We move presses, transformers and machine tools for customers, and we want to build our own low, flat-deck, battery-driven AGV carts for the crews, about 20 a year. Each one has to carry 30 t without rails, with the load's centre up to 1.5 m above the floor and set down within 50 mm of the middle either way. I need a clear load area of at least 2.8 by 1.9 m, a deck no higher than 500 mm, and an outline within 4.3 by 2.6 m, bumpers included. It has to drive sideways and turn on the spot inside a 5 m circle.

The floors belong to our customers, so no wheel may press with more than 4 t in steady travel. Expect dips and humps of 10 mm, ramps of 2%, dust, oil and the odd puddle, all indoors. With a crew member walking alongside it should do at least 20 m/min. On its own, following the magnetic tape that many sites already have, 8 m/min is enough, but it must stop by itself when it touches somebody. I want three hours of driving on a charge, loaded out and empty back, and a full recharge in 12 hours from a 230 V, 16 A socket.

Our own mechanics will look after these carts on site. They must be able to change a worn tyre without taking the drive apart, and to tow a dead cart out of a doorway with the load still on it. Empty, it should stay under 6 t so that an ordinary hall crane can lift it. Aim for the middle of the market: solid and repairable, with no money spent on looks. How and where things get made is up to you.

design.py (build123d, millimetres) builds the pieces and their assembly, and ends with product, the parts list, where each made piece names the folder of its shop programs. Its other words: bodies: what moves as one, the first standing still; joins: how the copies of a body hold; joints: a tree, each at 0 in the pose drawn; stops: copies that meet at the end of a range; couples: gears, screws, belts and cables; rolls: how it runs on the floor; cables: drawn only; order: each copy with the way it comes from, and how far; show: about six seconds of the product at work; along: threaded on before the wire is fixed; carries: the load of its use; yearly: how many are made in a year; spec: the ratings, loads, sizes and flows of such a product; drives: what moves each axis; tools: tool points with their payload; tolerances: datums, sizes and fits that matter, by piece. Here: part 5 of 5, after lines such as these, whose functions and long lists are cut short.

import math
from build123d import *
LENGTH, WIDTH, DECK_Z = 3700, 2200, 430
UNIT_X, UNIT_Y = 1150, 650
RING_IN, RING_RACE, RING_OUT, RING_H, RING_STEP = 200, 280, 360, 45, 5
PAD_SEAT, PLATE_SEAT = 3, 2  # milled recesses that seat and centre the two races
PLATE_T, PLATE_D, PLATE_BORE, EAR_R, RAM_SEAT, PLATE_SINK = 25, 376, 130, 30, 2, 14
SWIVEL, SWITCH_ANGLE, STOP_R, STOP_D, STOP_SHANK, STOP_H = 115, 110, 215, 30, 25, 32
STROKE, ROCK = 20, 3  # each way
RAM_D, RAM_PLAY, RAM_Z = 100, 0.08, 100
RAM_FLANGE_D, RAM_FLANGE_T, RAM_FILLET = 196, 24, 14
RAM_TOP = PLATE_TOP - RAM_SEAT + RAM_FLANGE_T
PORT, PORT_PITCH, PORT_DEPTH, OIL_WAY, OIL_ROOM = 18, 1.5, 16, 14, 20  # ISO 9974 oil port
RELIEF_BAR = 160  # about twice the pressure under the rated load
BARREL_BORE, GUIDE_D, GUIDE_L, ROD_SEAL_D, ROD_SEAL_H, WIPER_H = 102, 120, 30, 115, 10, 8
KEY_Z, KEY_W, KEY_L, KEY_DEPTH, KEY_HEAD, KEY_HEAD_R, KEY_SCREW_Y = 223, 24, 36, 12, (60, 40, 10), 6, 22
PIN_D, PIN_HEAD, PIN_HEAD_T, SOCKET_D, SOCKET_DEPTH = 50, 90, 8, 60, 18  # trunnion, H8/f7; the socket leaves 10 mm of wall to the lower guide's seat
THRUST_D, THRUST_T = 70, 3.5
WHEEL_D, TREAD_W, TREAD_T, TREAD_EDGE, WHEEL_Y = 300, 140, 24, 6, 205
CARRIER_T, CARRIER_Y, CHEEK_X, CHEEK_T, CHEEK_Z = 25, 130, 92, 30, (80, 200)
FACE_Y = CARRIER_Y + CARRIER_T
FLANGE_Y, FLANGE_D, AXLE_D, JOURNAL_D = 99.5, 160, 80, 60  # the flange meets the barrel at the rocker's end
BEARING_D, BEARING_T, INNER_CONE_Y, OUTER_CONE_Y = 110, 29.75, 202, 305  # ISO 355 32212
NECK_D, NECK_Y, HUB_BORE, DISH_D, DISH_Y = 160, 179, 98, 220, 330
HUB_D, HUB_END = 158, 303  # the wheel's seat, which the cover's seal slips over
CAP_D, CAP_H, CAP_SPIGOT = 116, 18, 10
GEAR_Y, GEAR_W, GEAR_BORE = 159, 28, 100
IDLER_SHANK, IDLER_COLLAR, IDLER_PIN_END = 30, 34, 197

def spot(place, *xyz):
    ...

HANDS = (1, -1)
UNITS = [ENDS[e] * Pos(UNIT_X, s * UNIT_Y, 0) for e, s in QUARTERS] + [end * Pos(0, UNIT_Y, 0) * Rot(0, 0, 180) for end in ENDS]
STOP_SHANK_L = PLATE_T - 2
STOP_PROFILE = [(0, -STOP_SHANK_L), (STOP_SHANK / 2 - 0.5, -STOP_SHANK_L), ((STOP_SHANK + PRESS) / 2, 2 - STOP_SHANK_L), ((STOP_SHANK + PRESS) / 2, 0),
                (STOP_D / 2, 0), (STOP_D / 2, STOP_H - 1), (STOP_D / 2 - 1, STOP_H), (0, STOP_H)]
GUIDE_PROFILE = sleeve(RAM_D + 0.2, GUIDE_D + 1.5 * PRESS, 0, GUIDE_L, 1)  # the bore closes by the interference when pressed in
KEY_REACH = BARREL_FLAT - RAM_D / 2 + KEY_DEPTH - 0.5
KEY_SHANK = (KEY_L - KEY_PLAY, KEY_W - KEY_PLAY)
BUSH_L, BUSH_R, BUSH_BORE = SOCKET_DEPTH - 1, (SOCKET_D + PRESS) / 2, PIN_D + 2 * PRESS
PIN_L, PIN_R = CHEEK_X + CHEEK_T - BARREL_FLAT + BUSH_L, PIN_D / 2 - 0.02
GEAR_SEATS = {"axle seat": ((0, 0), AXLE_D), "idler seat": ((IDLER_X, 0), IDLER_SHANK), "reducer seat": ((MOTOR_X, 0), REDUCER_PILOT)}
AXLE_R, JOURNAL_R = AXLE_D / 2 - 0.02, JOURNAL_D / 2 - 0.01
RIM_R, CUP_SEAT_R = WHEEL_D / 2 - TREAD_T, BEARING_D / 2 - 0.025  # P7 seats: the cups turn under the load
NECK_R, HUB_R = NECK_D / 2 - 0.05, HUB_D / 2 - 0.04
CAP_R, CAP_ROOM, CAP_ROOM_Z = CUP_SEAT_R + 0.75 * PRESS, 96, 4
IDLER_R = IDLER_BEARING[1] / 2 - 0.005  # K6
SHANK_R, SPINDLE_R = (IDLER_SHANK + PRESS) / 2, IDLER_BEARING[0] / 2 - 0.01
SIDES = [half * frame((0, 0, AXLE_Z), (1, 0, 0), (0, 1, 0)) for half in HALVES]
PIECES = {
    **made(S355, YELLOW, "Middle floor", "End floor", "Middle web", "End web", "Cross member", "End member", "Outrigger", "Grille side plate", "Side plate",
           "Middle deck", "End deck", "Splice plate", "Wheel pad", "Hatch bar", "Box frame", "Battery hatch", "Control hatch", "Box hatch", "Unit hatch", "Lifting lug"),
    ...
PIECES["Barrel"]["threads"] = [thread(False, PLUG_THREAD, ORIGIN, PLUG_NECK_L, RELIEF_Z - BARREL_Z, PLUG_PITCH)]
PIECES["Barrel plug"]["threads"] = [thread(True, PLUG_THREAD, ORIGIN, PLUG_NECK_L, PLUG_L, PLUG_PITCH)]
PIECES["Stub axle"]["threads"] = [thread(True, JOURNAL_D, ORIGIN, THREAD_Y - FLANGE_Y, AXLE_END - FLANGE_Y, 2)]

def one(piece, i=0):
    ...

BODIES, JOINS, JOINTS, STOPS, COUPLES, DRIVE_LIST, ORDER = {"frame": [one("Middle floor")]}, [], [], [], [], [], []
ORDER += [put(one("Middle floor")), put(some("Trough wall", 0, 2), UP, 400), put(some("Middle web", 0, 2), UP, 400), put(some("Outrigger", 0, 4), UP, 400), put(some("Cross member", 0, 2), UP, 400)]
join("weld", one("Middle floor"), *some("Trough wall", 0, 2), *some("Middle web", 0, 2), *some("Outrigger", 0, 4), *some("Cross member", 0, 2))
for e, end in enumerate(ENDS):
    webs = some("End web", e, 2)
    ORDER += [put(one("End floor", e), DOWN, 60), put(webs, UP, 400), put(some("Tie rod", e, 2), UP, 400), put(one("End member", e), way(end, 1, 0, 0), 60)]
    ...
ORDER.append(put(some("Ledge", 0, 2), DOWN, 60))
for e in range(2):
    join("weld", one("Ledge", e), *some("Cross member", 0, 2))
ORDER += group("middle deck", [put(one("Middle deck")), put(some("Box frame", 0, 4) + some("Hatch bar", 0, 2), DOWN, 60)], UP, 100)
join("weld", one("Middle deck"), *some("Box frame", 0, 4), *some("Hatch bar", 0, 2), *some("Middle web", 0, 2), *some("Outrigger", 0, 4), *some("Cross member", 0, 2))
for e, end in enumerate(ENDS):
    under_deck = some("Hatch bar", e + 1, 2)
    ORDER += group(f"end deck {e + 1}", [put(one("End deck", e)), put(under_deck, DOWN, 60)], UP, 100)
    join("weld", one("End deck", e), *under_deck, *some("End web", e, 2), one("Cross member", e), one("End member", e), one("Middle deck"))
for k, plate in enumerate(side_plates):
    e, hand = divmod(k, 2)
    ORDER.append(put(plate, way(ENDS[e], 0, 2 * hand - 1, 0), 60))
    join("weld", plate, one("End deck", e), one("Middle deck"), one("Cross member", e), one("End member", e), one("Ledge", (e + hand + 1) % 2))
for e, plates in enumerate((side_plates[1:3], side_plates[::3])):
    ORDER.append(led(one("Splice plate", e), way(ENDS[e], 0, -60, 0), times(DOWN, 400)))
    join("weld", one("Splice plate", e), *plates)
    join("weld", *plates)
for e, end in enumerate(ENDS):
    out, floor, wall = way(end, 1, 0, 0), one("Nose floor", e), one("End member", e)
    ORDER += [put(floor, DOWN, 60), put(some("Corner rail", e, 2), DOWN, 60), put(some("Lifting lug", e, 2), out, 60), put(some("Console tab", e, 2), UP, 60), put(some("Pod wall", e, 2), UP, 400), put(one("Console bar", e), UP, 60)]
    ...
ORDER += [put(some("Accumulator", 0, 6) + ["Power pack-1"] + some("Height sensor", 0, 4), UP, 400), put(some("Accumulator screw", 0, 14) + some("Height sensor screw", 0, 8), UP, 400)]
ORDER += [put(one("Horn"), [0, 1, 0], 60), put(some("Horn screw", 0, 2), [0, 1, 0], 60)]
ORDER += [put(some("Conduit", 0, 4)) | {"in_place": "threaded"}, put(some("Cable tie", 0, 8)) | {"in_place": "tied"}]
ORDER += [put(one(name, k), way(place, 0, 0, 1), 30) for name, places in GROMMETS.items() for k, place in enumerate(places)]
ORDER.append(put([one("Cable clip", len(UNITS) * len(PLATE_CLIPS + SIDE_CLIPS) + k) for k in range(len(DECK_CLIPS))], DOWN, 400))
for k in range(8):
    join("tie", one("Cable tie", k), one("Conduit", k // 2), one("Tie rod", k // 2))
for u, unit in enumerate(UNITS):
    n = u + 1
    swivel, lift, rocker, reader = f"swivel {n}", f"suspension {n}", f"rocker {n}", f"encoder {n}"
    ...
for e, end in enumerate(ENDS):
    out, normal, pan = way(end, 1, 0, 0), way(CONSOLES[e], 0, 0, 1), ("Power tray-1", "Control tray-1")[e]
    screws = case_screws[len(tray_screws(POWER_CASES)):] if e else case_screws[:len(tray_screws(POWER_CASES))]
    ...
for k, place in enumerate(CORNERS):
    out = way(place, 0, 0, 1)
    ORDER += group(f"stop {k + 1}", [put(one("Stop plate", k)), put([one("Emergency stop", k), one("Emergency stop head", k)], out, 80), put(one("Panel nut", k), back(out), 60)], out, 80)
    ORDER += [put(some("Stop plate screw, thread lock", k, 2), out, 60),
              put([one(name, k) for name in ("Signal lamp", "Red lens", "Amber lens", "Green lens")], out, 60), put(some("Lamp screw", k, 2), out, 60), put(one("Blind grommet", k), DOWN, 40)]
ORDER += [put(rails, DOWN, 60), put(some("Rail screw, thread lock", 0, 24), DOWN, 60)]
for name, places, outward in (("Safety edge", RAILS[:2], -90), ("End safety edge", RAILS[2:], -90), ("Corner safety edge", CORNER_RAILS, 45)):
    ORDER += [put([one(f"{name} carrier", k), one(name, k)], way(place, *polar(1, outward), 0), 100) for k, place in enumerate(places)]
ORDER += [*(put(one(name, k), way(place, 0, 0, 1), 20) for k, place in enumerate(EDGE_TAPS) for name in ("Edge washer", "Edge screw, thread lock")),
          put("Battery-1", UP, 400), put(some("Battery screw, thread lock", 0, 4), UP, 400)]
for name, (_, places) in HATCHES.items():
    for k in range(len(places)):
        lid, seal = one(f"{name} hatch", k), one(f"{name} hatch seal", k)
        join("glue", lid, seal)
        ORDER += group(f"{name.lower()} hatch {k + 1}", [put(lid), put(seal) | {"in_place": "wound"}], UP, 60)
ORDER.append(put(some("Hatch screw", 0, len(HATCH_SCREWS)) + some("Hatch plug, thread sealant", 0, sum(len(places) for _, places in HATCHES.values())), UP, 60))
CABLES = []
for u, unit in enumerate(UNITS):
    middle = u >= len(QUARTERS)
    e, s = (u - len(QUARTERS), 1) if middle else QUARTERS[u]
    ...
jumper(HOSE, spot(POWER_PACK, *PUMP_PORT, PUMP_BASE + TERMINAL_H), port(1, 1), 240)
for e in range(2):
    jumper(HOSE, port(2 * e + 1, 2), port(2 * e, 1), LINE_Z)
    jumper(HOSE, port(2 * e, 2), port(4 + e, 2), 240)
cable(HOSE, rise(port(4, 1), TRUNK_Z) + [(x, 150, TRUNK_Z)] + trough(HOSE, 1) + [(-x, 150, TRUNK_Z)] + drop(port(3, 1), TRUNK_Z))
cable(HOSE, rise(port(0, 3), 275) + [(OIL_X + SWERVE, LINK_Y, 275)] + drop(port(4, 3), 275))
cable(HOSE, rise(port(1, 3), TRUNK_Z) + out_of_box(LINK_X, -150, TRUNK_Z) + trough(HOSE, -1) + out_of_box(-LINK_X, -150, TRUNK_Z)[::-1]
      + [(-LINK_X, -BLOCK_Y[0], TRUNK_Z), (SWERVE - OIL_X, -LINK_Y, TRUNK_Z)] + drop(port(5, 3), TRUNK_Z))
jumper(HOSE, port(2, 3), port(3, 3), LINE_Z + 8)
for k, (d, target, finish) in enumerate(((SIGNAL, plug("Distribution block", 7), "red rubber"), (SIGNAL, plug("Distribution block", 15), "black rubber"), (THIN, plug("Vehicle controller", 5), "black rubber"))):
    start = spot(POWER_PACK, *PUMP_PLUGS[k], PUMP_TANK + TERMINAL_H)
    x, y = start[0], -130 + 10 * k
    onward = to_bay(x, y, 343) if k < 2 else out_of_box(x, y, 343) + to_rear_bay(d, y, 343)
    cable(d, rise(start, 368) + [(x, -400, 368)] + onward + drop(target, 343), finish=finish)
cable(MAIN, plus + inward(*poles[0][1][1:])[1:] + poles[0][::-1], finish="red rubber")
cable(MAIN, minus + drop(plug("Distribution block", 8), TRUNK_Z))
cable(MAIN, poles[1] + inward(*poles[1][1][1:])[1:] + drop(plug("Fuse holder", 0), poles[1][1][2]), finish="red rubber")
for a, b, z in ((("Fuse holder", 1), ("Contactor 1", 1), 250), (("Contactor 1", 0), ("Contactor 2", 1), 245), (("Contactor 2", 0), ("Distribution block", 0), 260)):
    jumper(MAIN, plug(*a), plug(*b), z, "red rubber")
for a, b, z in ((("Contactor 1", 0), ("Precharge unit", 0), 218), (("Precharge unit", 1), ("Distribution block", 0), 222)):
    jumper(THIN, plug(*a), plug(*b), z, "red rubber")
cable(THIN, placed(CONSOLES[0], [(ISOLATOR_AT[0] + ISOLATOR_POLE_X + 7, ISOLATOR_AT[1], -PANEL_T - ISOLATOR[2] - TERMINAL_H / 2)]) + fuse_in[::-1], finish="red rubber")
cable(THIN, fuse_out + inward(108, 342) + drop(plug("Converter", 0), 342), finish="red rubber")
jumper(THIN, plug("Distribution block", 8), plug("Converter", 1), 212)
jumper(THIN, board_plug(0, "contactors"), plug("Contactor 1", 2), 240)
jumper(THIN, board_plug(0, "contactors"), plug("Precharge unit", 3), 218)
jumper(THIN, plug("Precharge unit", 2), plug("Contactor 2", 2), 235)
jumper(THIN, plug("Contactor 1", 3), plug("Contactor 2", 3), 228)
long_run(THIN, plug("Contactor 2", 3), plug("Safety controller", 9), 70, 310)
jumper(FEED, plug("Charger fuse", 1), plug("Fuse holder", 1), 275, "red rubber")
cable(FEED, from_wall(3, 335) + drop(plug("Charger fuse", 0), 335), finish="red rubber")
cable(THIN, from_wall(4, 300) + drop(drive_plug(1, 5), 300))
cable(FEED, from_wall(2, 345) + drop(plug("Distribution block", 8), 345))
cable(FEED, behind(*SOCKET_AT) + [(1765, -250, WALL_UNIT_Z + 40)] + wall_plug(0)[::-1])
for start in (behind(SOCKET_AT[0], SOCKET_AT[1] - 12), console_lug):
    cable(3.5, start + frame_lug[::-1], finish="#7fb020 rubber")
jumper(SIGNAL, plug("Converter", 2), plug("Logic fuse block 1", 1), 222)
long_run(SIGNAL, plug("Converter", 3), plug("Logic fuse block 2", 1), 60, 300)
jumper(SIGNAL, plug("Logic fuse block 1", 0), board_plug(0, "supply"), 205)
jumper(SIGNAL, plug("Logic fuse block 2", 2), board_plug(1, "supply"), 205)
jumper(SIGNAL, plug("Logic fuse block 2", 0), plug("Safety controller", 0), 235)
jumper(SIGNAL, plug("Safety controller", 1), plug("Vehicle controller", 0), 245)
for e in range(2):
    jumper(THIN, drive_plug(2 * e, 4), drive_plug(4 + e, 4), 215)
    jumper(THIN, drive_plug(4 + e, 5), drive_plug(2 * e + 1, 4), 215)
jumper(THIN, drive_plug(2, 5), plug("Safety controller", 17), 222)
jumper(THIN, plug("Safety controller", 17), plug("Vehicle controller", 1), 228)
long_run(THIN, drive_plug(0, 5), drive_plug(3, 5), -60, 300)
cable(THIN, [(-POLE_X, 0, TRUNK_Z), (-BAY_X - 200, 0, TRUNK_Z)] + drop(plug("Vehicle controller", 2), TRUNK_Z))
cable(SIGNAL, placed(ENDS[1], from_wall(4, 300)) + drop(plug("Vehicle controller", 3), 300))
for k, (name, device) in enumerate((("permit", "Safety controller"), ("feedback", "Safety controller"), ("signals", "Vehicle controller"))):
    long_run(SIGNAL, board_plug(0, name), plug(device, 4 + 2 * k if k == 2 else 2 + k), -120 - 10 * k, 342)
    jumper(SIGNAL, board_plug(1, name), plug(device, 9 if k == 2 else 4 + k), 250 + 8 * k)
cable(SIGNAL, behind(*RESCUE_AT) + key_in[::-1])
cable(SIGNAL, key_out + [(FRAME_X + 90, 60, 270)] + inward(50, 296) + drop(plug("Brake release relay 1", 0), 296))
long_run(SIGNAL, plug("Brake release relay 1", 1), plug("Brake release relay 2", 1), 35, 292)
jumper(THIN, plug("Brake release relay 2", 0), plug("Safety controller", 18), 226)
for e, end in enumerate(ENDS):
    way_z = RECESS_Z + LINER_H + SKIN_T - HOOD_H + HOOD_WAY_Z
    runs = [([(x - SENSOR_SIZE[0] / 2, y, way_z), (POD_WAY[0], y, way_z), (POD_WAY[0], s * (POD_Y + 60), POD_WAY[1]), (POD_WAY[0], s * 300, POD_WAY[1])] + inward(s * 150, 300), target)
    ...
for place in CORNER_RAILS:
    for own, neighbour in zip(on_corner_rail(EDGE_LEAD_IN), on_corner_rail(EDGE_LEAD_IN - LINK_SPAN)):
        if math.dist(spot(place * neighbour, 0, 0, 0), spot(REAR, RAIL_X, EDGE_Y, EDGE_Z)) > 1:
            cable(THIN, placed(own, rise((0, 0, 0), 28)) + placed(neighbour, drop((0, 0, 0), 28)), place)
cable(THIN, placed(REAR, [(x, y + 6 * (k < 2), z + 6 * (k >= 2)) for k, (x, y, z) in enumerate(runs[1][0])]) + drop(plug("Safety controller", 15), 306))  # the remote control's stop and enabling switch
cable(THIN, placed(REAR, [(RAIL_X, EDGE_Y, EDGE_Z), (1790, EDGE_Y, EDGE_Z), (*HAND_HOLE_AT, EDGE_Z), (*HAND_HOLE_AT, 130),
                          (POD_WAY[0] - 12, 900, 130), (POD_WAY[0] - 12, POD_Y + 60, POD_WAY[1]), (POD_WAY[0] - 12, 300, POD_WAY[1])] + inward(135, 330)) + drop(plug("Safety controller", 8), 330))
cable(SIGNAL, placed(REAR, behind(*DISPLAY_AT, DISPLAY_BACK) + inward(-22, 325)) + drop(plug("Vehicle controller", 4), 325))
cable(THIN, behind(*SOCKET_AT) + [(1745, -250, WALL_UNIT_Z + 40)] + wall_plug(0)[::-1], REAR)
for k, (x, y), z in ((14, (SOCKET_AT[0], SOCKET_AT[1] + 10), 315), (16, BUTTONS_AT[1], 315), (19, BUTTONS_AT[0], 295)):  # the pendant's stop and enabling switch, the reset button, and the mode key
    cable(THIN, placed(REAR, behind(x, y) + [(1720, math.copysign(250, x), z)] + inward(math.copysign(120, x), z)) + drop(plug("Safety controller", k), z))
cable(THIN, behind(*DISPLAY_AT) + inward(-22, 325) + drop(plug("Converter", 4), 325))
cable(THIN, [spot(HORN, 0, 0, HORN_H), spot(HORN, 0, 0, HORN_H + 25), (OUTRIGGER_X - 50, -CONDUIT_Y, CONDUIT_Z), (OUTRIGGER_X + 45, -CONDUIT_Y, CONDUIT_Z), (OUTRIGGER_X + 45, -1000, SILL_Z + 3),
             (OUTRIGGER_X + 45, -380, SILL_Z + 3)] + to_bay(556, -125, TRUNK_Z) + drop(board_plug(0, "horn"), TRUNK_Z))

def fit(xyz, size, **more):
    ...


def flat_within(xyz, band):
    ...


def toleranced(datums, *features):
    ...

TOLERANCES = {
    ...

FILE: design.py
    "Ram key": toleranced([(KEY_SCREW_Y, 12, 0), (KEY_SHANK[1] / 2, 0, -KEY_REACH / 2)], flat_within((-KEY_SHANK[1] / 2, 0, -KEY_REACH / 2), 0.02)),
    "Trunnion pin": toleranced([(PIN_HEAD / 2 - 2, 0, 0), (PIN_R, 0, -PIN_L / 2)], fit((PIN_R, 0, -PIN_L / 2), "js7", ra=0.8)),
    "Trunnion bush": toleranced([(THRUST_D / 2 - 2, 0, 0), (BUSH_R, 0, -BUSH_L / 2)], fit((BUSH_R, 0, -BUSH_L / 2), "js7"), fit((0, 0, -BUSH_L / 2), "JS7", ra=0.8), flat_within((THRUST_D / 2 - 2, 0, THRUST_T), 0.05)),
    "Carrier cheek": toleranced([(PIN_D, 0, 0), (0, 0, CHEEK_T / 2)], fit((0, 0, CHEEK_T / 2), "H7"), flat_within((PIN_D, 0, CHEEK_T), 0.05), *(flat_within((s * CARRIER_Y, -10, 4), 0.05) for s in HANDS)),
    "Wheel pad": toleranced([(RING_RACE / 2 - 5, 0, PAD_SEAT), (0, RING_RACE / 2, PAD_SEAT - 1)], fit((0, RING_RACE / 2, PAD_SEAT - 1), "H9"), flat_within((0, RING_RACE / 2 - 5, PAD_SEAT), 0.05)),
    "Swivel plate": toleranced([(0, RING_OUT / 2 - 5, PLATE_T - PLATE_SEAT), (0, RING_OUT / 2, PLATE_T - 1.5)], fit((0, RING_OUT / 2, PLATE_T - 1.5), "H9"), fit((0, RAM_FLANGE_D / 2, PLATE_T - 1.5), "H9"),
                               flat_within((0, 5 - RING_OUT / 2, PLATE_T - PLATE_SEAT), 0.05), fit((STOP_R, 0, PLATE_T / 2), "H7")),
    "Stop pin": toleranced([(STOP_D / 2 - 1, 0, 0), (STOP_PROFILE[2][0], 0, -STOP_SHANK_L / 2)], fit((STOP_PROFILE[2][0], 0, -STOP_SHANK_L / 2), "js7")),
    "Idler pin": toleranced([(IDLER_COLLAR / 2 - 1, 0, 0), (SHANK_R, 0, -CARRIER_T / 2)], fit((SHANK_R, 0, -CARRIER_T / 2), "js7"), fit((SPINDLE_R, 0, GEAR_W / 2), "js6", ra=0.8)),
    "Idler": toleranced([(IDLER_R + 8, 0, 0), (0, 0, GEAR_W / 2)], fit((IDLER_R, 0, GEAR_W / 2), "JS6", ra=0.8)),
    "Hub cap": toleranced([(CAP_D / 2 - 1, 0, 0), (CAP_R, 0, -CAP_SPIGOT / 2)], fit((CAP_R, 0, -CAP_SPIGOT / 2), "js6")),
    "Guide bush": toleranced([(RAM_D / 2 + 5, 0, 0), (GUIDE_PROFILE[2][0], 0, GUIDE_L / 2)], fit((GUIDE_PROFILE[2][0], 0, GUIDE_L / 2), "js7"), fit((0, 0, GUIDE_L / 2), "H7", ra=0.8)),
    "Wheel hub": toleranced([(NECK_R - 5, 0, 0), (CUP_SEAT_R, 0, INNER_CONE_Y - NECK_Y)], *(fit((CUP_SEAT_R, 0, y - NECK_Y), "JS7", ra=1.6) for y in (INNER_CONE_Y + 15, OUTER_CONE_Y - 15)),
                            fit((NECK_R, 0, (WHEEL_Y - NECK_Y) / 2), "js8", ra=0.8), fit((HUB_R, 0, (HUB_END - NECK_Y) / 2), "js7")),
    "Wheel": toleranced([(0, HUB_D / 2 - 2, HUB_END - WHEEL_Y), (HUB_D / 2, 0, TREAD_W / 2)], fit((HUB_D / 2, 0, TREAD_W / 2), "H7"), fit((CUP_SEAT_R, 0, DISH_Y - WHEEL_Y - CAP_SPIGOT / 2), "JS7")),
    "Tyre": toleranced([(0, RIM_R, TREAD_W / 2)], fit((0, WHEEL_D / 2, TREAD_W / 2), [-0.8, 0.8], position=0.2)),
    "Stub axle": toleranced([(FLANGE_D / 2 - 5, 0, CARRIER_Y - FLANGE_Y), (AXLE_R, 0, FACE_Y - FLANGE_Y)],
                            fit((AXLE_R, 0, FACE_Y - FLANGE_Y), "js7", ra=0.8), fit((JOURNAL_R, 0, INNER_CONE_Y + 15 - FLANGE_Y), "js6", ra=0.8)),
    "Carrier side": toleranced([(0, AXLE_D, CARRIER_T), (0, 0, CARRIER_T / 2)], *(fit((*centre, CARRIER_T / 2), "H7", position=0.05) for centre, _ in GEAR_SEATS.values()),
                               flat_within((0, AXLE_D, 0), 0.05)),
}

WHEELS = [f"wheel {w + 1}" for w in range(len(SIDES))]

SPIN = math.degrees(math.atan2(UNIT_X, UNIT_Y))


def steer(angles):
    return {f"swivel {u + 1}": angle for u, angle in enumerate(angles)}


product = {
    "name": "Heavy-load flat-deck AGV cart, 30 t",
    "yearly": 20,
    "pieces": PIECES,
    "bodies": BODIES,
    "joins": JOINS,
    "joints": JOINTS,
    "stops": STOPS,
    "couples": COUPLES,
    "drives": DRIVE_LIST,
    "rolls": {"along": [1, 0, 0], "wheels": [[wheel, one("Tyre", w)] for w, wheel in enumerate(WHEELS)]},
    "tools": [{"on": "Battery hatch-1", "at": [0, 0, DECK_Z], "payload_kg": 30000}],
    "carries": [{"on": ["Middle deck-1", "End deck-1", "End deck-2"], "newtons": 294300}],
    # Rails: 72 V from the battery (its own fuse and contactor) through the isolator, a 250 A fuse and two contactors in series to the distribution block,
    #   and by 80 A fuses to six servo drives and a 25 A fuse to the power pack. All motors at rated load and speed draw 235 A; the drives are held to 320 A together, for 10 s;
    #   24 V, 25 A from the converter, which hangs on the isolator by a 16 A fuse in the far console and is enabled by the key switch. A fuse block in each bay gives it to the stop board (10 A fuse),
    #   to the logic input of each drive (4 A) and to the controllers and their sensors (4 A). Travel takes 19 A: brakes 6, drives with their encoders and sensors 5, link valves 4, the rest 4.
    #   This rail stands through every stop, and the precharge resistor feeds only the drives' link capacitors;
    #   230 V, 8 A from the inlet to the charger, which feeds the battery through a 32 A fuse and the isolator;
    #   24 V, 6 A from an outside battery at the rescue inlet. While the release key is held, two relays switch the twelve brakes from the drives to it, and the safety controller gives no permit.
    # Each wheel motor (20 A, 40 A for 10 s, as in steering at standstill under load), its brake and its encoder: one axis of its unit's servo drive, by one 12 mm loom.
    # Each swivel encoder, its two limit switches, and the unit's seat valves, pressure sensor and height sensor: the same drive, on its logic supply. The vehicle controller levels the deck at mid-stroke after loading.
    # Drives, battery, charger, power pack, remote module and both controllers share a CAN bus.
    # The four stop buttons, and the stop and enabling switch of pendant and remote control: two test-pulsed channels each, straight to the safety controller, as are safety edge, mode key, scanners and reset.
    #   Its outputs hold relays A and B of both stop boards. A and B each go to a torque-off input of every drive, which drops the brakes; A closes contactor 1, and B, through the precharge unit, contactor 2.
    #   It reads back both boards and all mirror contacts. In automatic travel it holds every wheel to 0.15 m/s, in every direction, by the motors' safe encoders: the safety edge then stops the cart in 26 of its 35 mm.
    #   Full speed, 26 m/min, needs the mode key at manual and the enabling switch held by an operator who watches the way. Scanners and swivel encoders can only slow or stop the cart, and release nothing.
    #   With the mode key at manual and the reset button held, a second person can back the cart off a pressed edge at 0.05 m/s.
    # Lamps and horn: transistor outputs of the stop boards. Guide sensors, radio commands and display: the vehicle controller. Pendant commands: the remote module.
    "cables": CABLES,
    "tolerances": TOLERANCES,
    # Painting follows the welding of the frame, cables and hoses are laid as their ends go in, and the power pack fills the cylinders last, with their bleed valves open; the steps leave these out
    "order": ORDER,
    "show": [
        {"move": {"roll": -1000}, "seconds": 2.5},
        {"move": steer([90] * 6), "seconds": 1.5},
        {"move": steer([-SPIN, SPIN, -SPIN, SPIN, 0, 0]), "seconds": 2},
        {"move": steer([0] * 6), "seconds": 1},
        {"move": {"roll": 0}, "seconds": 2.5},
    ],
    "spec": {"grams": 5000000, "volts": 72, "watts": 4500, "run_hours": 3,
             "loads": [{"in": one("Barrel"), "bar": RELIEF_BAR}],
             # Into the first cylinder, from under the union's stem through the ram; the other five are alike.
             "flows": [{"of": "oil", "bar": RELIEF_BAR, "in": spot(UNITS[0], 0, 0, RAM_TOP - PORT_DEPTH - 6), "out": spot(UNITS[0], 0, 0, RAM_Z - STROKE / 2), "bore": 6}]},
}
